Hi, we need a robot lawn mower for our web shop. Buyers have lawns of up to about 1,000 m² and want the lawn finished within a day, with no wire to bury and no aerial to put up, so it finds its way by cameras. We'll sell about 20,000 a year at a middle price: cost matters, but a return costs us more than a better part. It goes out assembled, by parcel, so keep it under 13 kg and within 670 x 440 x 370 mm. The battery must stay under 100 Wh, so that couriers take it without fuss. People should be able to change blades and battery at home with hand tools.

It has to run 2.5 hours on a charge, climb 15 degrees, and cut at any height from 30 to 65 mm, set from the phone. Owners will hose it down, so IPX6. Someone will yank it up by the handle (240 N), it will meet walls at full speed (400 N on the nose), and people will slap the stop button (200 N). The blades must stand still within 2 seconds of a press on stop or a lift, and the robot mower safety standard, EN 50636-2-107, applies, feet near the blades included. The dock already exists: two sprung pins, 44 mm apart and 117 mm above the lawn, that give 2.3 A at whatever voltage suits you.

The maker is a plastics moulder that assembles by hand. Its tools feed each moulding at one point only, even the big covers, and its people work with screwdrivers and simple jigs, so don't count on automation.

---

**What the lawn and the parcel ask**

At the 13 kg limit, a 15 degree slope pulls back with 128 N x sin 15° = 33 N. Grass adds about a tenth of the weight, 13 N. The battery limit leaves 100 Wh / 2.5 h = 40 W on average for everything. The other cases are the 240, 400 and 200 N blows, the hose, and a spinning disc that must stop within 2 s.

**1. Three wheels, two of them driven**

Two 210 mm wheels drive at the rear and one caster trails at the front, so the mower turns on the spot without steering gear. Four driven wheels would grip better. But each drive weighs 0.7 kg, and two more would take the mower from 11.8 to 13.2 kg before their wheels are counted. The battery sits behind the axle, and about two thirds of the weight should rest on the driven wheels.

**2. Six cells**

Six 21700 cells in series hold 21.9 V x 4.5 Ah = 98.6 Wh. Seven would hold 115 Wh and break the courier's limit. Five would hold 82 Wh, or 2.1 h at the expected 39 W.

**3. Drives inside the body**

- Need: 46 N x 0.105 m / 2 = 2.4 N m a wheel.
- Given: a 42 mm brushless motor on a 76:1 planetary gearbox, rated 2.5 N m and 5 N m peak, at 45 rpm or 0.5 m/s.
- Bearings: with the whole 116 N on one wheel, 23 mm outside the outer bearing and with 12 mm between the two, the outer 6001 carries 116 x 35 / 12 = 338 N. That is little beside its static rating of about 2.4 kN.

Hub motors would free room inside, but would put windings and sensors out in the wet. The two units lie on one line and leave 62 mm between them for their leads.

**4. Blades that give way**

One disc carries three swinging blades that sweep 203 mm. At 0.45 m/s, with 180 mm of new grass a pass, that is about 290 m² an hour. So 1,000 m² takes 3.4 h of mowing and one 2 h charge. A rigid bar would cut as wide, but takes every stone at full force. A swinging blade folds back to a radius of about 90 mm, under the 94 mm disc.

The motor turns the disc directly at 2,800 rpm and gives 0.2 N m, or 59 W. The guard's skirts reach below the blades, by 11 mm in front and about 5 mm at the rear. Front and rear stay open for grass, and the blade tips stay 96 mm inside the mower's flanks.

**5. A level cut at every height**

Two parallel arms, 84 mm long, carry the motor in its cup. They swing 17 degrees either way for 50 mm of travel, and the disc stays level. A single arm would tilt it by the same 17 degrees.

A worm gearmotor turns a Tr8x2 screw with 60 N of lift, against about 11 N of deck weight. The screw holds its height without current. The deck only lies on the nut, so it can ride up 9 mm over a bump, less above a cut of 66 mm. A rubber bellows closes the opening round the cup.

**6. One dry box**

A tub and a lid hold the drives, the main board and its leads behind one foam gasket; the battery bay and the head are sealed on their own. Separate boxes would each need a lid, a gasket and cable seals. The covers and the handle stand on the lid's posts and the head on its roof, and their screws there come from inside through bonded seals.

**7. Eyes, and the heat behind them**

Three cameras look out 294 mm above the lawn, the outer two 100 mm apart to measure distance. The vision module gives off up to 4 W. A pad and a die-cast carrier lead it into a die-cast base. The head's upper half is plastic, so that the antennas under its roof can be heard.

**8. Meeting a wall**

At full speed the mower carries ½ x 11.8 x 0.495² = 1.4 J. The bumper rail hangs on four sliders and gives 12 mm against two springs, from 16 to about 115 N. They take 0.78 J; the rail's flex and the braked wheels must take the rest. A floating shell would also sense a hit, but would need a 12 mm gap round handle and head. A push from the side moves the rail 3 mm along 35 degree ramps and so 2.1 mm rearward, where the same sensors read it.

**9. Stopping without software**

A relay feeds the motors. A pressed button, a dropped caster, a loose plug or a lost magnet clears its latch. The relay then lays 2.2 ohms across the motor rail, which brakes the disc. A spring pushes the caster down 8 mm when the nose is lifted. That signal is delayed by 0.2 s, so that a short hop over a root does not stop the mower. Half a second would let more roots pass, but with 1.5 s of braking it would use up the whole 2 s.

**Making it**

- At 20,000 a year, nearly every plastic piece is injection moulded.
- Tub, disc guard and battery cover: PP-GF30. Motor cup, arms, lift tower, axle housings and disc: PA6-GF30, for stiffness.
- Shell, bonnet and visor: ASA, for sunlight. With one gate each, the bonnet, upper deck and shell are 2.8, 3.5 and 4.3 mm thick, which costs weight. Whether they fill isn't shown, and has to be simulated before the moulds are cut.
- Head base and camera carrier: die-cast aluminium, with holes drilled in a jig.
- The axle housings' bearing seats are bored and the lift pin holes reamed after moulding, because draft would leave them loose.
- Foam gaskets are die cut. Blades are stamped, hardened and ground.
- Bought: motors, gearboxes, pack, cameras, vision module, bearings, seals, switch and all screws but the blades'.

**Putting it together**

1. Fit sockets, switch, battery plug and caster bushes to the tub, then both axles.
2. Fit bellows, lift, motor cup, arms and guard.
3. Fit caster, sensors and main board. Leads run in forks along both walls, and the blade motor's lead has a loop for the stroke.
4. Build covers, stop button and head onto the lid. Its leads have 170 mm of slack, so they plug in while it is held open.
5. Close with 18 rim screws and 6 outboard ones.
6. Fit battery, covers, bumper, wheels and disc, and the blades last.

**Service**

Each blade hangs on one hex-socket screw. The battery comes out after eight cover screws and two strap screws, and slides off its plug. To change a scratched cover, the bumper must come off and the tub be opened: a workshop job, and the price of hidden screws.

**Check against the brief**

- Size: met, 602 x 394 x 331 mm within 670 x 440 x 370 mm.
- Mass: 11.8 kg of 13 as specified, to be weighed. Whether the carton counts in both limits must be asked.
- 1,000 m² in a day: met on paper, about 5.5 h before turning time.
- Battery under 100 Wh: met, 98.6 Wh.
- 2.5 h: to be tested. 98.6 / 39 = 2.53 h leaves nothing for an aged pack. The pack can't grow, so the average draw must fall before release.
- 15 degrees: torque met on paper, with 2.4 of the rated 2.5 N m, but the drag in grass is a guess and must be measured. Grip on wet grass to be tested.
- Cutting height: met in travel, 25 to 75 mm by motor for the 30 to 65 asked. The phone app that sets it isn't in the model yet. At the lowest cuts the deck's own weight must stretch the bellows, which is to be tested.
- IPX6: to be tested. The battery and hatch gaskets are squeezed by about a third.
- Handle, 240 N: to be tested. The pull lies behind the screws, so the rear pair takes 240 x 124 / 39 = 763 N, or 5.6 MPa in the threads. The bar and its weld are unproven.
- Nose, 400 N: to be tested; 100 N a hanger if all four share it.
- Stop button, 200 N: 4 MPa in the cap's post; the lid under it is to be tested.
- Stop in 2 s: missed for a lift by the handle, which leaves the caster on the lawn and is found only from tilt and wheel currents. Before release the rear needs its own lift sensor in the relay's latch, which the model does not have. Axles and handle are screwed fast, so it has to be worked out which part gives way when the tail rises, and how its sensor stays dry and survives the 240 N pull. The other two ways are to be tested: I expect 1.5 s from the button, and 0.2 + 1.5 = 1.7 s through the delayed caster signal. Roots may still stop the mower now and then.
- Safety standard: missed until the rear has its lift sensor, since the standard too wants the blades stopped by a lift. The rest is to be tested, with the foot probe first.
- Dock: met in place. The plates are 20 mm wide, 44 mm apart and centred at 117 mm. Its voltage is still to be fixed: 25.2 V for the full pack, plus the drop on the way.
- No wire or aerial: met in layout; navigation to be tested.
- Home service: met, with a hex key and a screwdriver.
- Parcel handling: to be tested in its carton.
- Cost: not costed; parts, moulds and handwork must be priced before release.
- Assembly by hand: screws and jigs, but handle, wheel trims and caster caps are welded by ultrasound. Whether the maker has a welder must be asked.

Two limits remain. A strip of about 96 mm stays uncut along walls, and the bumper ends ahead of the rear wheels, so it does not feel a hit from behind. The controller therefore brings the disc to a standstill before the mower reverses, which costs a short pause each time.

design.py (build123d, millimetres) builds the pieces and their assembly, and ends with product, the parts list, where each made piece names the folder of its shop programs. Its other words: bodies: what moves as one, the first standing still; joins: how the copies of a body hold; joints: a tree, each at 0 in the pose drawn; stops: copies that meet at the end of a range; loops: pins that close a linkage; couples: gears, screws, belts and cables; followers: pushed along until they touch; rolls: how it runs on the floor; springs: their two ends; cables: drawn only; order: each copy with the way it comes from, and how far; show: about six seconds of the product at work; along: threaded on before the wire is fixed; slings: cloth or cord fast to two bodies; yearly: how many are made in a year; spec: the ratings, loads, sizes and flows of such a product; drives: what moves each axis; tools: tool points with their payload; unit: two parts of one bought reducer or screw. Part 1 of 4:

FILE: design.py
"""A camera-guided lawn mower. x runs rearward from the bumper's nose; the large mouldings share that datum."""

import math
from functools import cache
from itertools import accumulate

from build123d import *


UP, DOWN, FORE, AFT, LEFT, RIGHT = (0, 0, 1), (0, 0, -1), (-1, 0, 0), (1, 0, 0), (0, -1, 0), (0, 1, 0)


def whole(half):
    """A plan from the corners of its right half."""
    return [*half, *((c[0], -c[1], *c[2:]) for c in reversed(half) if c[1])]


# Moulding practice
WALL, THIN_WALL, RIB = 3, 2.4, 1.8
SHELL_WALL, DECK_WALL, BONNET_WALL, FRAME_WALL = 4.3, 3.5, 2.8, 3.6  # thick enough to fill from one gate
DRAFT, RIB_DRAFT, CAST_DRAFT = 1, 0.6, 1.7
BOSS, PILOT, CLEAR = 7.4, 2.8, 3.9  # for 3.5 thread-forming screws
SMALL_BOSS, SMALL_PILOT, SMALL_CLEAR = 6, 2.3, 3.3  # for 2.9 thread-forming screws
JOINT_GAP, GASKET_THICK, THIN_GASKET = 0.6, 2, 1.5
FACE_CORD, FACE_GROOVE, FLANGE_O_RING = 1.5, 1.2, 31  # an O-ring between flat faces: cord, depth of groove, and bore
SCREW_SEAL = 1  # bonded seal under each screw that passes through a sealed wall
CHARGE_LEAD, SIGNAL_LEAD, LEAD_PITCH = 1.9, 1, 4.4  # diameters, and the distance between a grommet's two holes

# Shell: lower edge, lower crease, upper crease, top edge
SHELL = [
    ((16.5, 0, 92.5), (17.5, 0, 107), (18.3, 0, 116), (19.5, 0, 126)),
    ((18, 40, 92.5), (19, 40, 107), (20.5, 39.5, 117), (23, 39, 126.5)),
    ((23, 80, 92.5), (24.5, 79, 107.5), (29, 77, 118), (35, 73, 129)),
    ((37, 115, 92.5), (39, 114, 108.5), (45, 109.5, 120), (54, 104, 132)),
    ((62, 146, 92.5), (64, 144, 110), (70, 137.5, 124), (78, 129, 136)),
    ((100, 170, 92.5), (101, 168, 112), (105, 160, 130), (110, 147, 143)),
    ((145, 180, 92.5), (145, 178, 115), (146, 170, 137), (147, 154, 153.5)),
    ((180, 180.5, 92.5), (180, 178.5, 118), (179, 171, 140.5), (177, 155.5, 161.5)),
    ((235, 180.5, 92.5), (230, 178.5, 122.5), (230, 171, 144.5), (230, 156, 167)),
    ((295, 180.5, 92.5), (277, 178.5, 127), (273, 171, 148), (272, 156, 169.5)),
    ((338, 180.5, 92.5), (304, 178.5, 130), (296, 170.5, 151.5), (293, 155.5, 172)),
    ((352, 180.5, 93), (315, 178.3, 133), (306, 170, 155.5), (302, 155, 176)),
    ((358, 180.3, 102), (324, 177.5, 140), (315, 169, 163), (311, 153, 183.5)),
    ((363.5, 179.5, 127), (340, 176, 159), (331, 166.5, 180), (326, 149, 196)),
    ((376, 178, 164), (364, 172, 187), (355, 162, 205), (351, 141, 216)),
    ((395, 175, 191), (388, 167.5, 216), (381, 156, 228), (377, 131, 237)),
    ((417, 173, 210), (411, 163, 235), (407, 150, 240.5), (404, 122, 248)),
    ((445, 171, 222.5), (441, 158, 243), (439, 146, 246.5), (437, 114, 254)),
    ((480, 168, 226.5), (478, 155, 246), (477, 143, 249.5), (475, 108, 257)),
    ((515, 163, 226), (513, 150, 246), (511, 138, 249.5), (507, 102, 258)),
    ((542, 157, 214), (538, 143, 237), (535, 131, 242), (527, 95, 254)),
    ((561, 149, 192), (556, 134, 219), (553, 121, 227.5), (543, 85, 247)),
    ((575, 133, 169), (571, 118, 198), (565, 104, 213), (554, 71, 240)),
    ((586, 97, 157), (582, 87, 184), (574, 73, 206), (562, 52, 235)),
    ((590.5, 48, 154), (587, 44, 180), (578, 37, 205), (566, 27, 233.5)),
    ((592, 0, 154), (588, 0, 179.5), (579, 0, 205), (567, 0, 233)),
]
NOSE_NOTCH, NOSE_NOTCH_Z = 104, 108
FIELD_WIDTH, FIELD_Z, FIELD_DEPTH, TILE_SIZE, TILE_PITCH = 102, (183, 225), 0.5, (22, 17), (25, 20)  # the sunk field for the warning signs, in the tail

# Upper deck: lower edge, belly, top edge, inner edge
DECK = [
    ((23, 0, 103), (24, 0, 112), (25.5, 0, 122), (70, 0, 124)),
    ((25, 40, 103), (26, 40, 112), (29, 39, 122), (71, 36, 124)),
    ((32, 76, 107), (35, 74, 116), (41, 70, 124.5), (72, 62, 127)),
    ((48, 106, 114), (53, 103, 122), (59, 99, 128.5), (75, 89, 131)),
    ((75, 132, 120), (79, 128, 127), (85, 123, 133), (92, 115, 136)),
    ((108, 151, 127), (110, 146, 134), (114, 140, 140), (117, 135, 142)),
    ((146, 158, 140), (146, 153, 147), (147, 147, 152), (148, 143, 154)),
    ((180, 156, 151), (180, 151.5, 159), (180, 147, 165), (180, 141, 168)),
    ((230, 155, 157), (230, 150, 171), (230, 143, 185), (229, 135, 191)),
    ((280, 153.5, 161), (279, 147, 187), (278, 133, 209), (276, 122, 217)),
    ((312, 150.5, 175), (310, 141, 207), (310, 122, 231), (308, 110, 239)),
    ((345, 144, 201), (342, 131, 228), (339, 114, 247), (337, 101, 252)),
    ((380, 133, 229), (378, 119, 245), (376, 104, 258), (375, 91, 261)),
    ((412, 123, 242), (411, 110, 254), (410, 96, 265), (410, 83, 268)),
    ((446, 115, 248), (445, 100, 257), (445, 86, 272), (444, 72, 274)),
    ((490, 108, 251), (488, 88, 257), (486, 76, 279), (483, 63, 281)),
    ((523, 100, 248), (515, 77, 257), (509, 65, 282), (503, 55, 283.5)),
    ((545, 83.5, 238.5), (532, 62, 254), (521, 50, 284), (513, 43, 285.5)),
    ((561, 48.5, 227), (540, 35, 251), (525, 27, 285), (516, 24, 286.5)),
    ((565, 0, 224.5), (541, 0, 250), (526, 0, 285.5), (517, 0, 287)),
]

# Bonnet: the frame's lower edge, its top edge, and a line in plan under the head
BONNET = [
    ((19, 0, 128.5), (22.5, 0, 133), (236, 0)),
    ((23, 39, 129), (26.5, 38, 134), (237, 12)),
    ((35, 73, 131.5), (38, 71, 136.5), (240, 23)),
    ((54, 104, 134.5), (57, 101, 140), (244, 32)),
    ((78, 128, 138.5), (80, 124, 145.5), (249, 39)),
    ((110, 145, 145.5), (111, 140, 153.5), (255, 45)),
    ((147, 152, 156), (147, 147, 164.5), (263, 50)),
    ((188, 153, 169.5), (188, 146, 180), (273, 53)),
    ((230, 150, 186.5), (228, 142, 197.5), (286, 55)),
    ((257, 146.5, 198.5), (252, 138, 210), (297, 56)),
    ((285, 139.5, 216.5), (280, 130, 231), (311, 56)),
    ((312, 132.5, 235), (306, 121.5, 253), (326, 56)),
    ((331, 128, 246), (325, 115, 265), (340, 55)),
    ((355, 122, 253), (350, 109, 271), (359, 54)),
    ((397, 113, 263), (396, 100, 278), (396, 49)),
    ((447, 101, 272.5), (446, 90, 283.5), (438, 41)),
    ((492, 89, 281), (490, 80, 288), (472, 33)),
    ((517, 77, 286), (514, 71, 291), (488, 27)),
    ((528, 55, 288.5), (525, 52, 293), (495, 19)),
    ((530.5, 27, 290), (527.5, 26, 295), (498, 10)),
    ((531, 0, 290.5), (528, 0, 295.5), (499, 0)),
]
CROWN = [(22.5, 133), (57, 157), (91, 179), (125, 200), (159, 220.5), (193, 239), (228, 254), (262, 262.5), (330, 273), (430, 286), (528, 296.5)]  # x, z on the centre line
CROWN_POWER = 3.2
FRAME_LAND, FRAME_FLANGE, FRAME_SHELF = 1.2, 2.8, 7

# Handle: outer foot, inner foot and top height at each station, from the grip's middle to the root
HANDLE = [((602, 0), (577, 0), 298), ((601, 28), (576, 24), 298), ((594, 54), (571, 44), 296.5), ((574, 76), (559, 58), 293),
          ((535, 92), (529, 73), 286.5), ((490, 102), (487, 83), 277), ((439, 107), (439, 89), 268)]
HANDLE_SEAM, HANDLE_SLOPE, HANDLE_CHIN, GRIP_COVER = (467, 260), 0.155, (457, 265.5), 3.8
HANDLE_SCREWS, HANDLE_FOOT_Z = [(466, 95), (505, 88.5)], 252

# Head, visor and stop button
HEAD_FRONT, HEAD_REAR, HEAD_FLOOR = 217, 436, 245
HEAD = whole([(HEAD_FRONT, 73, 12), (315, 73, 200), (HEAD_REAR, 63, 10)])
HEAD_SEAM_Z, HEAD_SEAM_SLOPE = 274, 0.1
VISOR_TOP, VISOR_SHOULDER = [(150, 331), (290, 331, 900), (500, 314.5)], 23
VISOR_PLAN, VISOR_BASE, VISOR_DRAFT = whole([(170, 81), (320, 81, 1500), (470, 70)]), 262, 3
VISOR_EDGE = [(190, 334.5), (218, 307, 60), (257, 269.5, 26), (424, 293.5, 26), (449, 325)]
PANEL_X, PANEL_LENGTH, PANEL_WIDTH = 378, 92, 80
STOP_X, STOP_LENGTH, STOP_WIDTH, STOP_TOP, STOP_FOOT, STOP_TRAVEL = 488, 35, 64, 308, 288, 4
PLINTH, PLINTH_TOP, PLATFORM_Z = whole([(HEAD_REAR + 1, 54, 3), (512, 41, 14)]), 298.5, 270
STOP_POST_D, STOP_PLAY, STOP_GUIDE_TOP, GUTTER_Z, GUTTER_WIDTH = 13, 0.4, 301, 256, 27  # the cap's post runs in a tube that stands in the lid's gutter
STOP_BOARD_SIZE, STOP_BOARD_Z, STOP_SENSOR = (46, 14), GUTTER_Z - 4.5, 2

# Cover fixings: x, y and the height of the boss's foot  #
OUTRIGGER_Z, OUTRIGGER_WIDTH, OUTRIGGER_LEAN, GUSSET_REACH = 120, 29, 1.5, 24
OUTRIGGERS = [(138, 174, 9, (140, 172), 26), (243, 296, 2, (262, 294), 30)]  # each side pad's ends and front corner radius; its two ribs and their reach
SHELL_SIDE_SCREWS, SHELL_REAR_SCREWS = [(163, 164.5, OUTRIGGER_Z), (285, 165, OUTRIGGER_Z)], [(541, 101, 218)]
DECK_SCREWS, DECK_NOSE_SCREW = [(350, 106, 234), (418, 100, 243), (538, 22, 230)], (62, 42, 107)
BONNET_SCREWS = [(135, 50, 189), (290, 92, 236), (392, 78, 256)]
VISOR_SCREWS, VISOR_SEAT_Z = [(268, 25), (318, 34)], 316

# Inside the head  #
HOOD_GAP, WINDOW_THICK, WINDOW_END, WINDOW_TOP, HEAD_GASKET_GAP = 3.4, 2.6, 225.5, 308, 1
HEAD_FEET, HEAD_SCREWS, HEAD_POST_Z = [(250, 28), (418, 22)], [(280, 58), (385, 52)], 298
HEAD_REAR_SCREW, REAR_SEAT_X, REAR_CLEAR = (52, 308.5), HEAD_REAR - 1.3, 2.6  # y and z; for 2.2 thread-forming screws
CAST_PILOT, SMALL_CAST_PILOT, REAR_PILOT = 3.1, 2.5, 1.9  # drilled in aluminium for 3.5, 2.9 and 2.2 thread-forming screws
HEAD_SILL = 1.4  # the base's front wall is so much thicker, under the housing's, which stands behind the window
CAMERA_Z, CAMERA_YS, CAMERA_WALL_X, CAMERA_SCREW = 294, (-50, 0, 50), 238, 10
LAMP_Y, LAMP_SIZE, LAMP_SCREW = 25, (24, 30), 11
CARRIER_Z, CARRIER_WALL, CARRIER_SCREWS, FLAT_SLOT_X = 272, 3, [(259, 56), (325, 55)], 250
VISION_X, VISION_Z, VISION_SIZE, VISION_HOLES = 314, 257, (100, 90), (45, 40)
PROCESSOR_X, PROCESSOR_SIZE, PROCESSOR_HEIGHT, PAD_SIZE, PAD_THICK = 296, 27, 3, 25, 1.5
SPEAKER_AT, SPEAKER_D, NECK_AT, NECK_D, NECK_GASKET = (388, -24), 28, (392, 16), 16, (30, 3)
TOUCH_SIZE, STOP_SPRING_Y, STOP_MAGNET, PLINTH_SCREW, RAIN_AT, RAIN_LEAD = (70, 56), 19, (10, 5), (451, 37), (457, 7), (457, 0)
ELECTRODE = [(0, -11), (1.2, -11), (1.5, -10.5), (1.5, 0), (2.75, 0, 0.2), (2.75, 1.2, 0.5), (0, 1.2)]

# Bumper
BUMPER_HALF, BUMPER_NOSE_R, BUMPER_CORNER_R, BUMPER_END = 197, 600, 148, 361
RAIL_Z, RAIL_R, RAIL_BAND, FRAME_PARTING, SKIRT_INSET, SKIRT_Z = 76.5, 11.5, 47, 68.5, 19, 49.5
RAIL_TOP = RAIL_Z + RAIL_R
BUMPER_SCREWS = [(43, 78), (96, 147), (212, 162), (322, 162)]
CROSS_RIBS, NOSE_RIBS = (117, 137, 160, 178, 196, 228, 247, 284, 304, 340), [(0, 0.5), (43, 0.5), (85, 0.5), (105, 0.5), (128, 18)]  # x; y and the tail's length
CELL_RIBS, CELL_RIB_INSET, NOSE_WINDOW = [(0, 43), (85, 105), (105, 128)], 38, (30, 28, 4, 9)  # from y to y, between the nose ribs; x, y and size
APRON = whole([(62, 15), (70, 30), (70, 80, 55), (137, 140, 55), (400, 140)])  # the rail's inner edge, notched for the reversed caster
CASTER_RELIEF = (53, 30, 48, 4, 3)  # in the frame's middle rib and inner wall: x, length, width, height over the parting, draft
BUMPER_SLOTS = [(262, 281, 18), (288, 302, 6.2), (313, 331, 6.2), (341, 357, 6.2)]  # from, to, depth
BUMPER_TRAVEL, HANGERS, BUMPER_MAGNET = 12, [(148, 159), (270, 159)], (213, 111, 108)
BUMPER_SWAY, BUMPER_RAMP = 3, 35  # a push from the side moves it so far, along ramps of this angle that also send it rearward
SLIDER_D, SLIDER_FLANGE, SLIDER_PLAY = 8, (22, 2), 0.3
RING_MAGNET, MAGNET_NOTCH = (3.2, 8, 3), (BUMPER_TRAVEL + 11, 6.5)  # bore, outside and height; length and depth of its notch in the tub's floor
BUMPER_SPRING_X, BUMPER_SPRING_LENGTH, SPRING_D = 220, 37.5, 10

# Tub and lid
TUB = whole([(94, 72, 45), (146, 123, 45), (540, 123, 14), (566, 80, 30), (568, 0, 900)])
RIM_Z, FLANGE, FLOOR_Z, KEEL_Z, DECK_BAY_R = 148, 16, 108, 62, 124
RIM_SCREWS = [(94, 83), (152, 131), (206, 132), (235, 132), (303, 132), (350, 132), (425, 132), (538, 131), (565, 99)]
FIN_PITCH, FIN_Z, SIDE_SKIRT = 29, 44, (120, 53)
PLATE_SIZE, PLATE_Z, PLATE_DEPTH = (68, 28), 113, 0.4  # the recess for the rating plate
COVER_R, PRY_NOTCH, CHANNEL_END, CHANNEL_SIZE = 18, (-43, 5, 16), (90, -56), (6, 3.5)  # the notch's y, reach and width; the channel of the charge leads
BAY_X, BAY_SIZE, BAY_SCREWS, COVER_X, COVER_SIZE = 526.5, (34, 152), [(498, 18), (498, 70), (553, 18), (553, 70)], 525, (68, 166)
PACK_SIZE, PACK_Z, PACK_LEAD_X, STRAP_Y, STRAP_THICK, BAY_GASKET = (24, 131, 76), 72, BAY_X + 4, 71, 1, 4.5
PACK_PAD, PACK_PAD_Y, PACK_PLUG, PACK_SOCKET = (20, 40, 4), 38, (20, 9), (16, 6, 7)
BAY_ROOF = PACK_Z + PACK_SIZE[2] + 0.7 * PACK_PAD[2]
BAY_SEAT_Z, HATCH_WELL, HATCH_GASKET = KEEL_Z + WALL + 0.7 * GASKET_THICK, (18, 34), 3.5
HATCH_AT, HATCH_SIZE, HATCH_SCREWS, HATCH_NOTCH = (210, 68), (41, 68), (14.5, 26), (9, 10)
KEY_AT, SWITCH_AT, GROMMET_AT = (164, 79), (133, 64), (131, -70)
LID_TOP, LID_SHOULDER, LID_CROWN = 243, 160, whole([(238, 50, 20), (262, 82, 20), (505, 82, 8), (521, 56, 16), (522, 0, 500)])
MAIN_X, MAIN_Z, MAIN_SIZE, MAIN_HOLES = 467, 161, (110, 176), (49, 58)
BOARD, HALL_SIZE, HALL_SENSOR, HALL_SCREW, HALL_PEG = 1.6, (30, 14), 2, 10, -11
BREATHER_AT = (480, 66)
LEAD_CLIP_XS, LEAD_CLIP_Y, LEAD_CLIP_EYE = (272, 400), 38, 3  # they keep the deck sensor's leads so far under the lid's roof, clear of the lift

# Drive wheels
AXLE_X, AXLE_Z, WHEEL_Y, WHEEL_R, TREAD_R, RIM_R, TYRE_WIDTH, LUGS = 483, 105, 149, 105, 94.5, 91, 46, 24
CAP_Z, CAP_TOP, SPOKE_HALF, SECTOR_R, SECTOR_Z = 42, 48, 9.3, 77, 44
TRIM_SLOT, TRIM_PIN_R, TRIM_PIN_ANGLE, HOOK_R = (21, 28.5, 8, 62), 62, 22, 66
AXLE_BOSS, AXLE_FACE_Y, AXLE_SCREW, GEARBOX_FLANGE, GEARBOX_PCD = 66, 131, 25.5, 48, 41
SHAFT_D, SHAFT_FLATS, HUB_START, HUB_END, WHEEL_BEARINGS = 12, 9, 31, 50, (2, 14)  # from the axle boss's face
SHAFT_FIT, SHAFT_SHOULDER = 0.01, HUB_END - 0.2  # k6 for the bearings; the washer nips the hub, then seats on this shoulder
AXLE_SEAT = (27.98, WHEEL_BEARINGS[1] + 8)  # bore and depth for two 6001 bearings
TANG_D, TANG_FLATS, TANG_END, SHAFT_END, COLLAR_D, SHAFT_THREAD, THREAD_RELIEF = 10, 7, -11, 62, 15, (8, 1.25), (6.2, 2)

# Caster
CASTER_X, CASTER_TRAIL, CASTER_R, CASTER_WIDTH, CASTER_DROP = 122, 24.5, 45, 42, 8
STEM_D, STEM_BEND, STEM_TOP, STEM_CRANK_Z, STEM_CRANK_Y, STEM_END_Y, STEM_TAP = 8, 12, 150, 92, 31, -16, 12
SOCKET_Z, SOCKET_TOP, SOCKET_BORE, SOCKET_D, SOCKET_CAP_TOP, SOCKET_CAP_WALL = 118, 140, 13, 20, 158.5, 2.2
SOCKET_CAP_SCREW, BUSH_LENGTH, BUSH_FLANGE = 19, 10.5, (19, 2)
SOCKET_GLAND, SOCKET_LEAD_IN = (23.5, 2.8), (2, 20)  # for the cap's O-ring: bore and width; length and angle, to ISO 3601-2
SOCKET_STEP_D, SOCKET_STEP_Z = SOCKET_GLAND[0] - 0.4, SOCKET_Z + WALL + SOCKET_LEAD_IN[0]  # this step of the socket holds the O-ring above the lead-in
CASTER_RIM = [(36.6, 20), (37.4, 0)]  # radius and half width, at its edge and its middle
CAP_FACETS, SHIELD_TOP = (26.5, 31.5, 44, 0.6), 105.8  # inner and outer radius, angle and depth

# Cutting deck, drawn at a cutting height of 35
DISC_X, CUT_Z, CUT_RANGE, DISC_R, DISH, BLADE_PIVOT_R, HUB_PCD = 338, 35, (25, 75), 94, (61, 31, 12), 76, 24
BLADE_LENGTH, BLADE_WIDTH, BLADE_THICK, BLADE_EYE, BLADE_EYE_D, BLADE_BEVEL, BLADE_LAND = 36, 18, 0.8, 11, 6.3, 20, 0.05
BLADE_SCREW_KEY, BLADE_SCREW_SOCKET, BLADE_SCREW_NECK, BLADE_SHAFT_D = 3, 1.8, 3.54, 8
BLADE_SCREW = [(0, -3.8), (5, -3.8, 1.2), (5, -1.2, 0.3), (3, -1.2), (3, 0), (BLADE_SCREW_NECK / 2, 0), (BLADE_SCREW_NECK / 2, 0.7), (2, 0.7), (2, 6.6), (1.6, 7), (0, 7)]
DISC_Z, BLADE_START = CUT_Z + 1.2, 180
INSERT_D, INSERT_LENGTH, INSERT_HEAD = 7, 7, (9, 1)
RELIEF_R, RELIEF_ANGLE, RELIEF_DEPTH, DISC_CAP = 83, 32, 0.8, (14, 1.4)
PIVOT_POCKETS = [[(-6, 10), (5, 10), (4.5, 13.5), (-6, 13.5)], [(-6, 15), (4, 15), (1.5, 24), (-6, 22)]]  # from a blade's pivot, outward and sideways
HUB_Z, HUB_D, HUB_HEIGHT, HUB_SPIGOT = DISC_Z + DISH[2] + WALL, 32, 9.8, 12
HUB_NOSE, HUB_WELL, HUB_SEAT, HUB_DRILL, HUB_FLATS, HUB_PLAY = 2.2, 9.4, 0.8, 5.9, 6, 0.04  # the end screw and its washer lie in the spigot's well
HUB_PROFILE = [(HUB_WELL / 2, -HUB_NOSE), (HUB_SPIGOT / 2 - 0.4, -HUB_NOSE), (HUB_SPIGOT / 2, 0.4 - HUB_NOSE), (HUB_SPIGOT / 2, 0), (HUB_D / 2 - 0.4, 0), (HUB_D / 2, 0.4), (HUB_D / 2, HUB_HEIGHT),
               (HUB_DRILL / 2, HUB_HEIGHT), (HUB_DRILL / 2, HUB_SEAT), (HUB_WELL / 2, HUB_SEAT)]
GUARD_FRONT, GUARD_HALF, GUARD_TOP = 236, 115, 65
GUARD_RING = (28.5, 2, 8.5)  # inner radius, thickness and height
GUARD_EDGE = [(224, 58), (240, 58), (242, 23.5, 10), (412, 30.5, 6), (424, 57, 8), (470, 57)]
CUP_Z, CUP_TOP, CUP_D, CUP_NOSE, MOTOR_PCD = 66.4, 170, 64.5, 25, 42
MOTOR_SPIGOT, MOTOR_LAND, MOTOR_GASKET_D, BLADE_SEAL_Z = (20, 9.2, 3), 7.5, 56, 67  # the spigot's diameter, flat and length
BLADE_MOTOR_Z, BLADE_MOTOR_LENGTH, BLADE_SHAFT_END = CUP_Z + WALL + 1.1, 60, HUB_Z + HUB_SEAT + 0.3
DRUM_BORE, DRUM_TOP, DRUM_SCREW_R, DRUM_SCREWS = 98, 132, 58, 8
BELLOWS_WALL, BELLOWS_FLANGE, BELLOWS_FOLD, RING_Z = 1.1, 1.8, (36, 45), DRUM_TOP + 1.4
RING_RIB = (46, 2.5, 3.5)  # inner radius, thickness and height

# Deck lift  #
ARM_LENGTH, PIN_D, PIN_PITCH, DECK_PIN = 84, 6, 26, (296, 158)
ARM_RISE = sum(CUT_RANGE) / 2 - CUT_Z
ARM_ANGLE = math.degrees(math.asin(ARM_RISE / ARM_LENGTH))
TOWER_PIN = (DECK_PIN[0] - math.sqrt(ARM_LENGTH**2 - ARM_RISE**2), DECK_PIN[1] + ARM_RISE)
CHEEK_Y, ARM_Y, ARM_WIDTH, EYE_D = 14, 16.5, 7.5, 13
ARM_TUBE, PIN_CORE, PIN_BORE = (21, 18, 12), 5.6, PIN_D + 0.1  # the tube's place, outside and bore; the pins' holes as moulded and as reamed
TOWER_FOOT_Z, TOWER_TOP, TOWER_SCREWS = 122, 149, [(210, 28), (268, 28)]
LEAD_X, GUIDE_X, LIFT_MAGNET, GUIDE_STOP_Z, CARRIAGE_Z, NUT_SCREW_Y, FLOAT = 258, 277, (272, 11, 177.5), 156, 166, 9.5, 9
CARRIAGE_TOP, FORK_THICK, FORK_JAW, FORK_SLOT, NUT_FLANGE = DECK_PIN[1] + PIN_PITCH - PIN_D / 2, 4.2, 7, PIN_D + 0.3, 4
PIN_GRIP, CLIP_GROOVE = 2 * (ARM_Y + ARM_WIDTH) + 0.3, (5, 0.75)  # for DIN 6799 5
GUIDE_BORE, GUIDE_FOOT_Z, GUIDE_HEAD_Z = PIN_D + 0.1, TOWER_TOP - 1.5, CARRIAGE_TOP + CUT_RANGE[1] - CUT_Z
PIN_LENGTH, GUIDE_LENGTH = PIN_GRIP + 3, GUIDE_HEAD_Z - GUIDE_FOOT_Z
LIFT_MOTOR_SCREWS = [(LEAD_X + 9, 9), (LEAD_X - 24, 9)]

# Charge contacts  #
CONTACT_Y, CONTACT_SCREW_X, CONTACT_Z, CONTACT_PEG, CONTACT_PEG_HOLE = 22, 44, 125.5, -10, 3
CONTACT_WIDTH, CONTACT_THICK, CONTACT_TAIL, CONTACT_REACH, CONTACT_DROP, CONTACT_BEND = 20, 0.8, 4.5, 22.5, 16, 1
TAB_X, TAB_WIDTH, TAB_DROP, TAB_POINT, TAB_EYE = 7, 6.3, 15, 1, (1.7, 4)  # a 6.3 x 0.8 tab to DIN 46244; its eye's diameter and distance from the tip

# Hall boards: place of the middle, and turn  #
# Each gives a voltage in step with the field, south pole toward it: bumper 8 mT at rest and 6 after 2 mm, caster 22 on the lawn and 10.5 dropped, deck 11 at the top.
# The controller learns the bumper's and the deck's values at the final test, over the service socket.
HALL_PLACES = {**{f"{side} bumper": ((BUMPER_MAGNET[0] - 4 + HALL_SENSOR, way * BUMPER_MAGNET[1], 119), (0, 0, 180)) for side, way in (("left", -1), ("right", 1))},
               "caster": ((CASTER_X + 8, 0, SOCKET_CAP_TOP + 1.5), (0, 0, 0)), "deck": ((LIFT_MAGNET[0] - 5, LIFT_MAGNET[1], 233), (180, 0, 0))}

# Sockets on the boards: x and y from the board's middle  #
MAIN_SOCKETS = {"left wheel": (-48, -36), "blade": (-46, 0), "right wheel": (-48, 36), "battery": (46, 0), "switch": (-38, 79), "charge": (-38, -79), "lift": (-48, -71), "head": (48, 32),
                "left bumper": (-20, -82), "caster": (-5, -82), "service": (10, -82), "right bumper": (-20, 82), "deck": (-5, 82), "stop": (10, 82), "rain": (25, 82)}
VISION_SOCKETS = {"main": (44, 16), "speaker": (44, -24), "touch": (44, -6), "lamp": (-32, 38), "camera 1": (-44, -24), "camera 2": (-44, 0), "camera 3": (-44, 24),
                  "wi-fi": (30, 40), "cellular": (-32, -39), "satellite": (28, -40)}
HALL_SOCKET, STOP_SOCKET, LAMP_SOCKET, TOUCH_SOCKET, SOCKET_HEIGHT = (-4, 0), (10, 0), (0, -5), (-29, 16), 4


# ---------------------------------------------------------------- Feature tools
def lean(height, angle=DRAFT):
    return abs(height) * math.tan(math.radians(angle))


def both(points):
    """Each (x, y, ...) on the right and on the left flank."""
    return [(p[0], side * p[1], *p[2:]) for p in points for side in (1, -1)]


def pair(*solids):
    return [*solids, *(s.mirror(Plane.XZ) for s in solids)]


def polar(radius, count, start=0):
    return [(radius * math.cos(a), radius * math.sin(a)) for a in (math.radians(start + k * 360 / count) for k in range(count))]


def grown(corners, grow):
    """The corners (u, v, radius) of an outline, moved outward by grow."""
    points = [Vector(c[0], c[1]) for c in corners]
    turn = math.copysign(1, sum(a.cross(b).Z for a, b in zip(points, points[1:] + points[:1])))
    moved = []
    for k, corner in enumerate(corners):
        before, after = (points[k] - points[k - 1]).normalized(), (points[(k + 1) % len(points)] - points[k]).normalized()
        at = points[k] + (before + after).cross(Vector(0, 0, turn)) * (grow / (1 + before.dot(after)))
        moved.append((at.X, at.Y, max(corner[2] + math.copysign(1, before.cross(after).Z * turn) * grow, 0.4) if len(corner) > 2 and corner[2] else 0))
    return moved


def rounded(corners, grow=0.0):
    """A closed outline through corners (u, v, radius), moved outward by grow."""
    corners = grown(corners, grow)
    points, runs = [Vector(u, v) for u, v, _ in corners], []
    for k, (at, (_, _, radius)) in enumerate(zip(points, corners)):
        before, after = (at - points[k - 1]).normalized(), (points[(k + 1) % len(points)] - at).normalized()
        half = math.acos(min(before.dot(after), 1)) / 2
        reach = radius * math.tan(half)
        runs.append([at - before * reach, at + (after - before).normalized() * (radius / math.cos(half) - radius), at + after * reach] if radius else [at])
    edges = []
    for run, following in zip(runs, runs[1:] + runs[:1]):
        edges += [Edge.make_three_point_arc(*run)] if len(run) == 3 else []
        edges.append(Edge.make_line(run[-1], following[0]))
    return Wire(edges)


def oblong(x, y, length, width, radius=0):
    return [(x + u * length / 2, y + v * width / 2, radius) for u, v in ((-1, -1), (1, -1), (1, 1), (-1, 1))]


def prism(corners, z0, z1, grow=0.0, draft=0.0):
    """An outline, grown by so much at z0, that narrows toward z1 by the draft angle."""
    start = rounded(corners, grow).moved(Pos(0, 0, z0))
    if not draft:
        return Solid.extrude(Face(start), (0, 0, z1 - z0))
    return Solid.make_loft([start, rounded(corners, grow - lean(z1 - z0, draft)).moved(Pos(0, 0, z1))], ruled=True)


def across(profile, y0, y1, grow=0.0):
    """A side profile (x, z, radius), run from y0 to y1."""
    return Solid.extrude(Face(Plane.XZ.offset(-y0) * rounded(profile, grow)), (0, y1 - y0, 0))


def brick(x0, x1, y0, y1, z0, z1):
    return Solid.make_box(x1 - x0, y1 - y0, z1 - z0, Plane((x0, y0, z0)))


def rod(start, way, d, length, end_d=None):
    at = Plane(start, z_dir=way)
    return Solid.make_cone(d / 2, end_d / 2, length, at) if end_d and end_d != d else Solid.make_cylinder(d / 2, length, at)


def hole(x, y, z0, z1, d):
    return rod((x, y, min(z0, z1)), UP, d, abs(z1 - z0))


def boss(x, y, root, tip, d, draft=RIB_DRAFT):
    """A round boss, d across at its tip."""
    return rod((x, y, tip), (0, 0, root - tip), d, abs(root - tip), d + 2 * lean(root - tip, draft))


def pilot(x, y, mouth, end, d=PILOT, draft=RIB_DRAFT):
    """A cored hole for a thread-forming screw, d across at its mouth."""
    return boss(x, y, mouth, end, d - 2 * lean(end - mouth, draft), draft)


def rib(a, b, root, tip, thick=RIB, draft=RIB_DRAFT):
    """A drafted rib from a to b in plan, so thick at its tip."""
    a, b = Vector(*a), Vector(*b)
    side = (b - a).normalized().cross(Vector(UP)) * (thick / 2)
    return prism([(p.X, p.Y) for p in (a - side, b - side, b + side, a + side)], root, tip, lean(tip - root, draft), draft)


def fin(profile, y, root, tip, thick=RIB, draft=RIB_DRAFT):
    """A drafted rib along x with a side profile."""
    xs = [p[0] for p in profile]
    return (across(profile, y - 9, y + 9) & rib((min(xs) - 5, y), (max(xs) + 5, y), root, tip, thick, draft)).solid()


def lathe(profile):
    """A profile (radius, z, corner radius), turned about z."""
    return Solid.revolve(Face(Plane.XZ * rounded(profile)), 360, Axis.Z)


def less(solid, *tools):
    return solid.cut(*tools).solid()


def common(solid, *others):
    for other in others:
        solid = (solid & other).solid()
    return solid


# ---------------------------------------------------------------- Sculpted skins
def lines_of(rows):
    """The feature lines of a table with one row a station, from nose to tail on the right flank."""
    return [[Vector(*row[k]) for row in rows] for k in range(len(rows[0]))]


def stations(lines):
    steps = [sum((line[k + 1] - line[k]).length for line in lines) / len(lines) for k in range(len(lines[0]) - 1)]
    return [0, *accumulate(steps)]


def curve(line, at):
    """The spline through a feature line; it meets the centre plane squarely."""
    ends = [(line[1] - line[0]) / at[1], (line[-1] - line[-2]) / (at[-1] - at[-2])]
    ends = [way if abs(point.Y) > 0.01 else Vector(0, math.copysign(way.length, way.Y), 0) for way, point in zip(ends, (line[0], line[-1]))]
    return Edge.make_spline(line, ends, parameters=at, scale=False)


def normals(line, slopes):
    """The upward normals along a feature line, where the skin runs inboard by slopes."""
    ways = [Vector(0, 1, 0), *((b - p).normalized() + (p - a).normalized() for a, p, b in zip(line, line[1:], line[2:])), Vector(0, -1, 0)]
    return [slope.cross(way).normalized() for slope, way in zip(slopes, ways)]


def sunk(lines, depth):
    """The same feature lines, a wall's depth under the skin."""
    slopes = [[q - p for p, q in zip(a, b)] for a, b in zip(lines, lines[1:])]
    sides = [(normals(line, slopes[max(k - 1, 0)]), normals(line, slopes[min(k, len(slopes) - 1)])) for k, line in enumerate(lines)]
    return [[p - (m + n) * (depth / (1 + m.dot(n))) for p, m, n in zip(line, *side)] for line, side in zip(lines, sides)]


def moved_toward(line, target, distance, level=False):
    ways = [Vector(q.X - p.X, q.Y - p.Y, 0 if level else q.Z - p.Z) for p, q in zip(line, target)]
    return [p + way.normalized() * distance for p, way in zip(line, ways)]


def skin(bands, at):
    """Faces of both flanks. A band of two lines is a facet, one of more lines a smooth surface."""
    faces = []
    for band in bands:
        edges = [curve(line, at) for line in band]
        faces += [Face.make_surface_from_curves(*edges)] if len(band) == 2 else Shell.make_loft([Wire([e]) for e in edges]).faces()
    return pair(*faces)


def facets(lines):
    return [list(two) for two in zip(lines, lines[1:])]


def sewn(faces):
    solid = Solid(Shell(faces))
    return solid if solid.volume > 0 else Solid(solid.wrapped.Reversed())


def hung_bosses(faces, places, wall):
    """Screw bosses that hang from a sculpted skin down to (x, y, z); they end in the middle of its wall."""
    made = []
    for x, y, z in places:
        point, normal = max((hit for face in faces for hit in face.find_intersection_points(Axis((x, y, 0), UP))), key=lambda hit: hit[0].Z)
        normal = normal if normal.Z > 0 else -normal
        above = lambda depth: rod(point - normal * depth, normal, 160, 80)
        made.append(less(boss(x, y, point.Z + 15, z, BOSS), above(wall / 2), less(pilot(x, y, z, point.Z + 5), above(wall))))
    return pair(*made)


# ---------------------------------------------------------------- Shell, deck and bonnet
@cache
def shell_form():
    """Upper bands, lower bands and stations; both sets of bands run from the outer edge to the inner one."""
    outer = lines_of(SHELL)
    inner = [*sunk(outer, SHELL_WALL)[:-1], sunk(outer, WALL)[-1]]
    inner[-1] = moved_toward(inner[-1], [p + (p - q) for p, q in zip(outer[-1], outer[-2])], 0.3, level=True)
    return facets([*outer, inner[-1]]), facets([outer[0], *inner]), stations(outer)


def warning_field():
    """The sunk field round eight tiles. Its walls that would overhang stand upright, so that the cavity leaves them."""
    upper, lower, at = shell_form()
    floor = sewn(skin(upper + lower, at)).moved(Pos(-FIELD_DEPTH, 0))
    floor_x = lambda y, z: max(point.X for point, _ in floor.find_intersection_points(Axis((0, y + 0.01, z), AFT)))

    def behind(y0, y1, z, z0, z1, shift=0.0):
        """From z0 to z1, all that lies behind the floor's contour at the height z."""
        edge = [Vector(floor_x(y, z) + shift, y, z0) for y in (y0, (y0 + y1) / 2, y1)]
        outline = Wire([Edge.make_three_point_arc(*edge), *Wire.make_polygon([edge[2], (600, y1, z0), (600, y0, z0), edge[0]], close=False).edges()])
        return Solid.extrude(Face(outline), (0, 0, z1 - z0))

    (low, high), (width, height) = FIELD_Z, TILE_SIZE
    corners = [(k * TILE_PITCH[0] - width / 2, (low + high + row * TILE_PITCH[1] - height) / 2) for k in (-1.5, -0.5, 0.5, 1.5) for row in (-1, 1)]
    tiles = [less(brick(550, 595, y, y + width, z - 1, z + height), behind(y - 1, y + width + 1, z + 1, z - 2, z + height + 1, FIELD_DEPTH)) for y, z in corners]
    return max(behind(-FIELD_WIDTH / 2, FIELD_WIDTH / 2, high - 1, low, high + 8).cut(floor, *tiles).solids(), key=lambda s: s.volume)


@cache
def shell_openings():
    """The notch in the nose, through which the dock reaches the contacts, and the field in the tail."""
    notch = Plane.YZ * rounded([(-NOSE_NOTCH / 2, NOSE_NOTCH_Z, 6), (NOSE_NOTCH / 2, NOSE_NOTCH_Z, 6), (NOSE_NOTCH / 2 + 6, 140), (-NOSE_NOTCH / 2 - 6, 140)])
    return [Solid.extrude(Face(notch), (42, 0, 0)), warning_field()]


@cache
def shell_bosses():
    upper, _, at = shell_form()
    return hung_bosses(skin(upper, at), SHELL_SIDE_SCREWS + SHELL_REAR_SCREWS, SHELL_WALL)


def make_shell():
    upper, lower, at = shell_form()
    with BuildPart() as shell:
        add(sewn(skin(upper + lower, at)))
        add(shell_bosses())
        add(shell_openings(), mode=Mode.SUBTRACT)
    return shell.part


@cache
def deck_form():
    outer = lines_of(DECK)
    inner = sunk(outer, DECK_WALL)
    inner[-1] = moved_toward(inner[-1], [p + (p - q) for p, q in zip(outer[-1], outer[-2])], 0.3, level=True)
    return [outer[:3], outer[2:], [outer[3], inner[3]]], [[outer[0], inner[0]], inner[:3], inner[2:]], stations(outer)


def deck_openings():
    """Windows for the handle's roots, and slots for the charge contacts' tabs."""
    return pair(prism([(438, 87.5, 2), (487, 81, 100), (514, 75, 3), (514, 97.5, 3), (490, 102.5, 100), (438, 108.5, 2)], 300, 225, 1, DRAFT),
                prism(oblong(CONTACT_SCREW_X + TAB_X + CONTACT_THICK / 2, CONTACT_Y, 2.6, TAB_WIDTH + 2), CONTACT_Z, 117, 0, DRAFT))


@cache
def deck_bosses():
    upper, _, at = deck_form()
    return hung_bosses(skin(upper, at), [*DECK_SCREWS, DECK_NOSE_SCREW], DECK_WALL)


def contact_bosses():
    """Seats and pegs for the charge contacts, on the deck's nose."""
    x, y = CONTACT_SCREW_X, CONTACT_Y
    seat = prism(oblong(x + CONTACT_PEG / 2 + 0.5, y, 17, 8), 121, CONTACT_Z, 0, DRAFT)
    return pair(seat, boss(x, y, 121, 114, SMALL_BOSS, 2), boss(x + CONTACT_PEG, y, CONTACT_Z, CONTACT_Z + 1.5, CONTACT_PEG_HOLE - 0.2))


def contact_pilots():
    return [pilot(CONTACT_SCREW_X, y, CONTACT_Z + 1, 115.8, SMALL_PILOT) for y in (CONTACT_Y, -CONTACT_Y)]


def make_upper_deck():
    upper, lower, at = deck_form()
    with BuildPart() as deck:
        add(sewn(skin(upper + lower, at)))
        add(deck_bosses() + contact_bosses())
        add(deck_openings() + contact_pilots(), mode=Mode.SUBTRACT)
    return deck.part


def blend(table, x):
    """A smooth value through the rows (x, value) of a table."""
    k = min(max(sum(row[0] <= x for row in table) - 1, 0), len(table) - 2)
    slope = lambda i: (table[min(i + 1, len(table) - 1)][1] - table[max(i - 1, 0)][1]) / (table[min(i + 1, len(table) - 1)][0] - table[max(i - 1, 0)][0])
    step = table[k + 1][0] - table[k][0]
    t = (x - table[k][0]) / step
    return (1 - t) ** 2 * ((1 + 2 * t) * table[k][1] + t * step * slope(k)) + t * t * ((3 - 2 * t) * table[k + 1][1] + (t - 1) * step * slope(k + 1))


def crown(x, y, depth=0.0):
    """The point of the bonnet over (x, y), or so deep under it. It falls from the centre line to the frame."""
    fall = [(px, math.log((blend(CROWN, px) - pz) / py**CROWN_POWER)) for _, (px, py, pz), _ in BONNET[2:-2]]
    height = lambda u, v: blend(CROWN, u) - math.exp(blend(fall, min(max(u, fall[0][0]), fall[-1][0]))) * abs(v) ** CROWN_POWER
    normal = Vector(height(x - 1, y) - height(x + 1, y), height(x, y - 1) - height(x, y + 1), 2).normalized()
    return Vector(x, y, height(x, y)) - normal * depth


def crown_line(inboard, share=0.0, depth=0.0):
    """A line on the bonnet: so far inboard of the frame's edge, and that share of the way to the head."""
    _, edge, centre = lines_of(BONNET)
    ways = [Vector(UP).cross(-way) for way in (Vector(0, 1, 0), *(b - a for a, b in zip(edge, edge[2:])), Vector(0, -1, 0))]
    start = [p + way.normalized() * inboard for p, way in zip(edge, ways)]
    return [crown(p.X + (q.X - p.X) * share, p.Y + (q.Y - p.Y) * share, depth) for p, q in zip(start, centre)]

@cache
def bonnet_form():
    shares = (0, 0.15, 0.35, 0.55, 0.78, 1)
    outer, inner = ([crown_line(FRAME_LAND + 0.3, share, depth) for share in shares] for depth in (0, BONNET_WALL))
    return [outer, [outer[-1], inner[-1]]], [[outer[0], inner[0]], inner], stations(lines_of(BONNET)[:2])


def bonnet_openings():
    """One opening for the head and the stop button's plinth."""
    return [prism(HEAD, 310, 225, JOINT_GAP + 0.6, RIB_DRAFT).fuse(prism(whole([(420, 57), *PLINTH[1:2]]), 310, 262, JOINT_GAP + 0.6, RIB_DRAFT)).solid()]


@cache
def bonnet_bosses():
    upper, _, at = bonnet_form()
    return hung_bosses(skin(upper, at), BONNET_SCREWS, BONNET_WALL)


def make_bonnet():
    upper, lower, at = bonnet_form()
    with BuildPart() as bonnet:
        add(sewn(skin(upper + lower, at)))
        add(bonnet_bosses())
        add(bonnet_openings(), mode=Mode.SUBTRACT)
    return bonnet.part


@cache
def bonnet_frame_form():
    """The bevelled border, with a rebate into which the bonnet is bonded."""
    foot, top = lines_of(BONNET)[0], crown_line(0)
    seat, under = BONNET_WALL + 0.15, BONNET_WALL + FRAME_FLANGE
    upper = [foot, top, crown_line(FRAME_LAND), crown_line(FRAME_LAND + 0.1, depth=seat), crown_line(FRAME_SHELF, depth=seat), crown_line(FRAME_SHELF + 0.2, depth=under)]
    lower = [foot, sunk([foot, top], FRAME_WALL)[0], crown_line(FRAME_LAND + 1, depth=under), upper[-1]]
    return facets(upper), facets(lower), bonnet_form()[2]


def make_bonnet_frame():
    upper, lower, at = bonnet_frame_form()
    with BuildPart() as frame:
        add(sewn(skin(upper + lower, at)))
    return frame.part


# ---------------------------------------------------------------- Handle
def handle_seam(x):
    return HANDLE_SEAM[1] + (x - HANDLE_SEAM[0]) * HANDLE_SLOPE


def handle_bar(section):
    """A bar along the handle. Each corner of section is (side, inset, height): from the outer or inner foot, at a height worked out from seam and top."""
    lines = []
    for side, inset, height in section:
        feet = [(Vector(*row[side]), Vector(*row[1 - side]), row[2]) for row in HANDLE]
        spots = [(a + (b - a).normalized() * inset, top) for a, b, top in feet]
        lines.append([Vector(p.X, p.Y, height(handle_seam(p.X), top)) for p, top in spots])
    end = Face(Wire.make_polygon([line[-1] for line in lines]))
    return sewn(skin(facets([*lines, lines[0]]), stations([[Vector(*row[0]) for row in HANDLE]])) + pair(end))


def under_handle(chin=True):
    """All that lies below the handle's seam, and below the bevel of its roots."""
    x, z = HANDLE_CHIN
    front = [(400, z), (HANDLE[-1][0][0] + 2, z), (x, handle_seam(x))] if chin else [(400, handle_seam(400))]
    return across([*front, (660, handle_seam(660)), (660, 200), (400, 200)], -160, 160)


def handle_body(depth, past):
    """The handle's outside, or what lies depth under it, from its seam (or past it) up."""
    foot, shoulder, top = (lambda seam, z: seam - past), (lambda seam, z: z - 2.5 - 0.6 * depth), (lambda seam, z: z - depth)
    return handle_bar([(0, depth, foot), (0, 3.5 + depth, shoulder), (0, 6.5 + 0.5 * depth, top), (1, 3.5 + 0.5 * depth, top), (1, 1 + depth, shoulder), (1, depth, foot)])


def make_handle():
    with BuildPart() as handle:
        add(handle_body(0, 0.5))
        add([less(handle_body(WALL, 1), across([(430, 240), (445, 240), (447, 300), (430, 300)], -120, 120)), under_handle(),
             across([(430, 250), (441, 250), (441, HANDLE_CHIN[1]), (443, 280), (430, 280)], -120, 120)], mode=Mode.SUBTRACT)
        add([common(boss(x, y, handle_seam(x) + 20, HANDLE_FOOT_Z, BOSS), handle_body(WALL / 2, 80)) for x, y in both(HANDLE_SCREWS)])
        add([pilot(x, y, HANDLE_FOOT_Z, handle_seam(x) + 10) for x, y in both(HANDLE_SCREWS)], mode=Mode.SUBTRACT)
    return handle.part


def make_grip_cover():
    top, belly, foot = (lambda seam, z: seam), (lambda seam, z: seam - 1.5), (lambda seam, z: seam - GRIP_COVER)
    with BuildPart() as cover:
        add(handle_bar([(0, 0, top), (1, 0, top), (1, 0.6, belly), (1, 3.5, foot), (0, 4, foot), (0, 0.8, belly)]))
        add([hole(x, y, 240, 290, BOSS + 0.7) for x, y in both(HANDLE_SCREWS)], mode=Mode.SUBTRACT)
        add(brick(430, HANDLE_CHIN[0], -120, 120, 240, 300), mode=Mode.SUBTRACT)
    return cover.part


# ---------------------------------------------------------------- Visor
@cache
def hood(depth):
    """The visor's outside, or what lies depth under it."""
    roof = across([(VISOR_TOP[0][0], 200), *VISOR_TOP, (VISOR_TOP[-1][0], 200)], -100, 100, -depth)
    body = common(prism(VISOR_PLAN, VISOR_BASE, 345, -depth, VISOR_DRAFT), roof)
    shoulders = [e for e in body.edges() if e.bounding_box().min.Z > 305 and abs(e.center().Y) > 50 and e.bounding_box().size.X > 5]
    return body.fillet(VISOR_SHOULDER - depth, shoulders)


def roof_z(x):
    (_, _), (crest, top, _), (rear, low) = VISOR_TOP
    return top - max(x - crest, 0) * (top - low) / (rear - crest)


def under_visor():
    """All that lies below the visor's edge."""
    return across([(120, VISOR_EDGE[0][1]), *VISOR_EDGE, (520, VISOR_EDGE[-1][1]), (520, 200), (120, 200)], -140, 140)


def panel_outline():
    return oblong(PANEL_X, 0, PANEL_LENGTH, PANEL_WIDTH, 11)


def make_visor():
    with BuildPart() as visor:
        add(hood(0))
        add(hood(THIN_WALL), mode=Mode.SUBTRACT)
        add(under_visor(), mode=Mode.SUBTRACT)
        add([boss(x, y, roof_z(x) - 1.4, VISOR_SEAT_Z, SMALL_BOSS) for x, y in both(VISOR_SCREWS)])
        add([pilot(x, y, VISOR_SEAT_Z, roof_z(x) - 2.6, SMALL_PILOT) for x, y in both(VISOR_SCREWS)], mode=Mode.SUBTRACT)
        add(prism(panel_outline(), 300, 340, 0.3), mode=Mode.SUBTRACT)
    return visor.part


# ---------------------------------------------------------------- Tub
def pack_pocket(t):
    """It leaves 1 round the pack at its roof."""
    return prism(oblong(BAY_X, 0, *PACK_SIZE[:2], 3), 60, BAY_ROOF + t, t + 2.6, DRAFT)


def tub_form(t, top=RIM_Z):
    """The tub's outside, or what lies t inside it."""
    keel = across([(60, 50 + t), (380, 55 + t), (480, KEEL_Z + t), (600, KEEL_Z + t), (600, 200), (60, 200)], -150, 150)
    body = common(prism(TUB, top, 50, lean(top - RIM_Z) - t, DRAFT), keel)
    pockets = [prism(oblong(220, 0, 356, 320), 40, FLOOR_Z + t, t + 1, DRAFT), boss(DISC_X, 0, 40, FLOOR_Z + t, 2 * (DECK_BAY_R + t), DRAFT)]
    pry_y, pry_reach, pry_width = PRY_NOTCH
    pockets += [prism(oblong(COVER_X, 0, *COVER_SIZE, COVER_R), 55, BAY_SEAT_Z + t, t + 0.6, DRAFT),
                prism(oblong(COVER_X - COVER_SIZE[0] / 2, pry_y, 2 * pry_reach, pry_width, 1), 55, BAY_SEAT_Z + t, t + 0.2, DRAFT),
                rib(GROMMET_AT, CHANNEL_END, 100, FLOOR_Z + CHANNEL_SIZE[1] + t, CHANNEL_SIZE[0] + 2 * t, DRAFT),
                prism(oblong(BAY_X, 0, *BAY_SIZE, 3), 60, PACK_Z + t, t, DRAFT),
                pack_pocket(t),
                boss(CASTER_X, 0, 100, SOCKET_Z + t, 25 + 2 * t, DRAFT), boss(*GROMMET_AT, 100, FLOOR_Z + 7 + t, 21 + 2 * t, DRAFT),
                prism(oblong(*KEY_AT, 25, 58, 11), 100, FLOOR_Z + 10 + t, t, DRAFT), prism(oblong(*SWITCH_AT, 25, 35, 4), 100, FLOOR_Z + 6 + t, t, DRAFT),
                prism(oblong(*HATCH_AT, *HATCH_WELL, 3), 100, FLOOR_Z + 9 + t, t, DRAFT)]
    pockets += pair(prism(oblong(BUMPER_MAGNET[0] + BUMPER_TRAVEL / 2, BUMPER_MAGNET[1] + 11, MAGNET_NOTCH[0], 40, 4), 100, FLOOR_Z + MAGNET_NOTCH[1] + t, t + 0.2, DRAFT))
    for pocket in pockets:
        body = less(body, pocket)
    return body


def axle_plane(side):
    """The face of an axle boss, with z outward."""
    return Plane((AXLE_X, side * AXLE_FACE_Y, AXLE_Z), x_dir=(-side, 0, 0), z_dir=(0, side, 0))


def axle_screws():
    return [(u * AXLE_SCREW, v * AXLE_SCREW) for u in (1, -1) for v in (1, -1)]


def axle_boss():
    """A square collar with corner bosses, round the gearbox's seat."""
    square = oblong(0, 0, AXLE_BOSS, AXLE_BOSS, 8)
    collar = less(prism(square, -11, 0, 0.2, DRAFT), prism(square, 1, -12, -2.4, DRAFT))
    return [collar, boss(0, 0, -11, 0, 55.4), *(boss(x, y, -11, 0, BOSS + 0.6) for x, y in axle_screws()),
            *(rib((x * 1.1, y * 1.1), (x * 1.17, y * 1.17), -11, 0, 3) for x, y in axle_screws())]


def axle_bores():
    seat = lathe([(0, -15), (GEARBOX_FLANGE / 2 + 0.15, -15), (GEARBOX_FLANGE / 2 + 0.3, -2.7), (25.6, -2.7), (25.65, -0.4), (26, 0), (26, 1), (0, 1)])
    return [seat, *(pilot(x, y, 0, -10.6) for x, y in axle_screws())]


def outrigger_ribs(xs, reach, pad_z, start, foot):
    """Ribs that carry a pad outboard of the flange, in a frame whose y runs outward from the flange's edge."""
    profile = [(start, RIM_Z - WALL), (0, RIM_Z - WALL), (OUTRIGGER_LEAN, pad_z), (OUTRIGGER_LEAN, pad_z - 1), (reach, pad_z - 1), (reach, pad_z - 6), (0, foot), (4 - FLANGE, FLOOR_Z + 1),
               (start, FLOOR_Z + 1)]
    return [Rot(0, 0, 90) * fin(profile, -x, RIM_Z - 2, foot, 2.2) for x in xs]


def outrigger_braces(xs):
    """A web that closes a pad's two ribs to a box with the tub's wall, and a gusset over each rib; they take the bumper's blows."""
    top, pad, foot, out = RIM_Z - WALL, OUTRIGGER_Z, OUTRIGGER_Z - WALL, OUTRIGGER_LEAN
    web = across([(0, top), (out, pad), (out + 1, foot), (out - THIN_WALL, foot), (-THIN_WALL, top), (-FLANGE / 2, top), (-FLANGE / 2, RIM_Z - 1), (-1, RIM_Z - 1)], -xs[0], -xs[1])
    gussets = [fin([(-0.5, top - 1), (GUSSET_REACH, pad - 1), (out - 1, pad - 1)], -x, pad - 1, top - 1) for x in xs]
    return [Rot(0, 0, 90) * s for s in (web, *gussets)]


def outriggers():
    """Pads for the shell, the deck's nose and the bumper's hangers."""
    edge, inside, made = TUB[1][1] + FLANGE, prism(TUB, RIM_Z, FLOOR_Z, -WALL / 2, DRAFT), []
    near, far = edge + OUTRIGGER_LEAN, edge + OUTRIGGER_LEAN + OUTRIGGER_WIDTH
    for x0, x1, corner, ribs, reach in OUTRIGGERS:
        made += [less(Pos(0, edge) * r, inside) for r in outrigger_ribs(ribs, reach, OUTRIGGER_Z, -2 * FLANGE, FLOOR_Z)]
        made += [Pos(0, edge) * brace for brace in outrigger_braces(ribs)]
        made.append(prism([(x0, near, 2), (x1, near, 2), (x1, far, 2), (x0, far, corner)], OUTRIGGER_Z - WALL, OUTRIGGER_Z))
    # Each hanger is a post in a ring, which bears on the rail when the bumper is pushed up
    root, foot, flange = OUTRIGGER_Z - 1, RAIL_TOP + SLIDER_PLAY, SLIDER_FLANGE[0]
    for x, y in HANGERS:
        made += [hole(x, y, OUTRIGGER_Z - WALL, OUTRIGGER_Z, flange + 1.4), less(boss(x, y, root, foot, flange), pilot(x, y, foot - 1, OUTRIGGER_Z, flange - 4.2)),
                 boss(x, y, root, foot, 9), rib((x - 9.8, y), (x + 9.8, y), root, foot + 1)]
    (x, y), seat = HANGERS[0], BUMPER_SPRING_X + BUMPER_SPRING_LENGTH
    made += [rib((x, y - 10), (x, 143), root, 108, 2), rib((x, 143), (172, 143), root, 108, 2.4), rib((x + 10, y), (172, y), root, 105, 2.4)]
    made += [rib((seat + 1.5, y - 6.4), (seat + 1.5, y + 6.4), root, RAIL_TOP + 1, 2.8), rib((seat - 9, y), (seat + 1, y), root, RAIL_TOP + SPRING_D + 0.6),
             *(rib((seat - 9, y + v), (seat + 4.5, y + v), root, RAIL_TOP + 1) for v in (-6.4, 6.4))]
    nose = Pos(TUB[0][0] - FLANGE, 0) * Rot(0, 0, 90)
    front = [nose * r for r in outrigger_ribs((-51, -12, 12, 51), 22, DECK_NOSE_SCREW[2], -FLANGE - 2, 98)]
    return pair(*made) + front + [prism(oblong(TUB[0][0] - FLANGE - 12.5, 0, 22, 106, 2), DECK_NOSE_SCREW[2] - WALL, DECK_NOSE_SCREW[2])]


def tub_fins():
    """The fins that run on from the battery cover, the skirts beside the deck, and the ribbed band under the rear flange."""
    back, front, fins = COVER_X + COVER_SIZE[0] / 2 + 1, COVER_X - COVER_SIZE[0] / 2 - 1, []
    for k, top in ((0, 92), (1, 92), (2, 106)):
        wall = 565 - k * 0.7
        fins.append(fin([(back, KEEL_Z + 1), (back, FIN_Z), (wall + 5, FIN_Z + 3, 4), (wall + 9, top - 12, 5), (wall, top), (wall, KEEL_Z + 1)], k * FIN_PITCH, top, FIN_Z, 2.6))
    fins += [fin([(474, KEEL_Z + 1), (481, FIN_Z + 4, 4), (front, FIN_Z + 2), (front, KEEL_Z + 1)], k * FIN_PITCH, KEEL_Z + 1, FIN_Z, 2.6) for k in (0, 1)]
    fins.append(fin([(498, KEEL_Z + 1), (512, FIN_Z, 6), (562, FIN_Z, 6), (566, 80, 5), (558, 91), (558, KEEL_Z + 1)], 3 * FIN_PITCH + 1, 91, FIN_Z, 2.6))
    fins.append(fin([(BUMPER_END + 2, FLOOR_Z + 1), (BUMPER_END + 3, 55, 3), (400, 56), (400, FLOOR_Z + 1)], SIDE_SKIRT[0], FLOOR_Z + 1, 55, 2.2))
    fins.append(fin([(398, 57.5), (399, SIDE_SKIRT[1] + 2), (480, SIDE_SKIRT[1]), (529, SIDE_SKIRT[1], 4), (532, KEEL_Z + 1), (480, KEEL_Z + 1)], SIDE_SKIRT[0], KEEL_Z + 1, SIDE_SKIRT[1], 2.4))
    band = [common(less(prism(TUB, 133, 136, FLANGE - 4), prism(TUB, 130, 140, -1.5)), brick(550, 600, -94, 94, 120, 150))]
    band += [brick(x - 12, x, y - 1.4, y + 1.4, 134, RIM_Z - 2) for x, y in [(578, 0), *both([(576, 62), (569, 92.6)])]]
    return fins + [f.mirror(Plane.XZ) for f in fins if f.center().Y > 1] + band


def hall_mount(name, root, peg_root=None):
    """The boss and the peg of a Hall board, and the boss's pilot hole."""
    (screw, y, z), (peg, _, _) = (on(hall_place(name), u, 0, 0) for u in (HALL_SCREW, HALL_PEG))
    way = math.copysign(1, z - root)
    return [boss(screw, y, root, z, SMALL_BOSS), boss(peg, y, peg_root or root, z, 4), boss(peg, y, z, z + way * 1.5, 2)], pilot(screw, y, z, z - way * 8.5, SMALL_PILOT)


def hatch_ribs():
    """A low U-shaped rib beside each end of the service hatch."""
    (x, y), front, end = HATCH_AT, HATCH_AT[0] - HATCH_SIZE[0] / 2 + 1, HATCH_SIZE[1] / 2
    runs = [((front, end + 1), (front, end + 6)), ((front, end + 5.3), (x - 5, end + 5.3)), ((x - 5, end + 6), (x - 5, end + 1))]
    return [rib((x0, y + way * v0), (x1, y + way * v1), FLOOR_Z + 1, FLOOR_Z - 1.5, 1.4) for (x0, v0), (x1, v1) in runs for way in (1, -1)]


def plate_recess():
    window = Solid.extrude(Face(Plane.YZ.offset(560) * rounded(oblong(0, PLATE_Z, *PLATE_SIZE, 1.5))), (20, 0, 0))
    return less(window, prism(TUB, RIM_Z, 50, -PLATE_DEPTH, DRAFT))


def hatch_screws():
    return [(HATCH_AT[0] + u * HATCH_SCREWS[0], HATCH_AT[1] + v * HATCH_SCREWS[1]) for u in (1, -1) for v in (1, -1)]


def drum_screws():
    return [(DISC_X + x, y) for x, y in polar(DRUM_SCREW_R, DRUM_SCREWS, 180 / DRUM_SCREWS)]


def socket_screws():
    return both([(CASTER_X, SOCKET_CAP_SCREW)])


def socket_ribs():
    """They lead a kerb's blow from the caster's socket into the floor. The cap's screw bosses stand in two of them."""
    root, top = FLOOR_Z + WALL - 1, SOCKET_Z + WALL
    ends = [((96.2, 0), (CASTER_X - 13.5, 0)), ((CASTER_X + 13.5, 0), (184, 0)), *(((CASTER_X, way * 13.5), (CASTER_X, way * 42)) for way in (1, -1))]
    return [*(rib(a, b, root, top - 0.5, 2.2) for a, b in ends), *(boss(x, y, root, top, SMALL_BOSS) for x, y in socket_screws())]
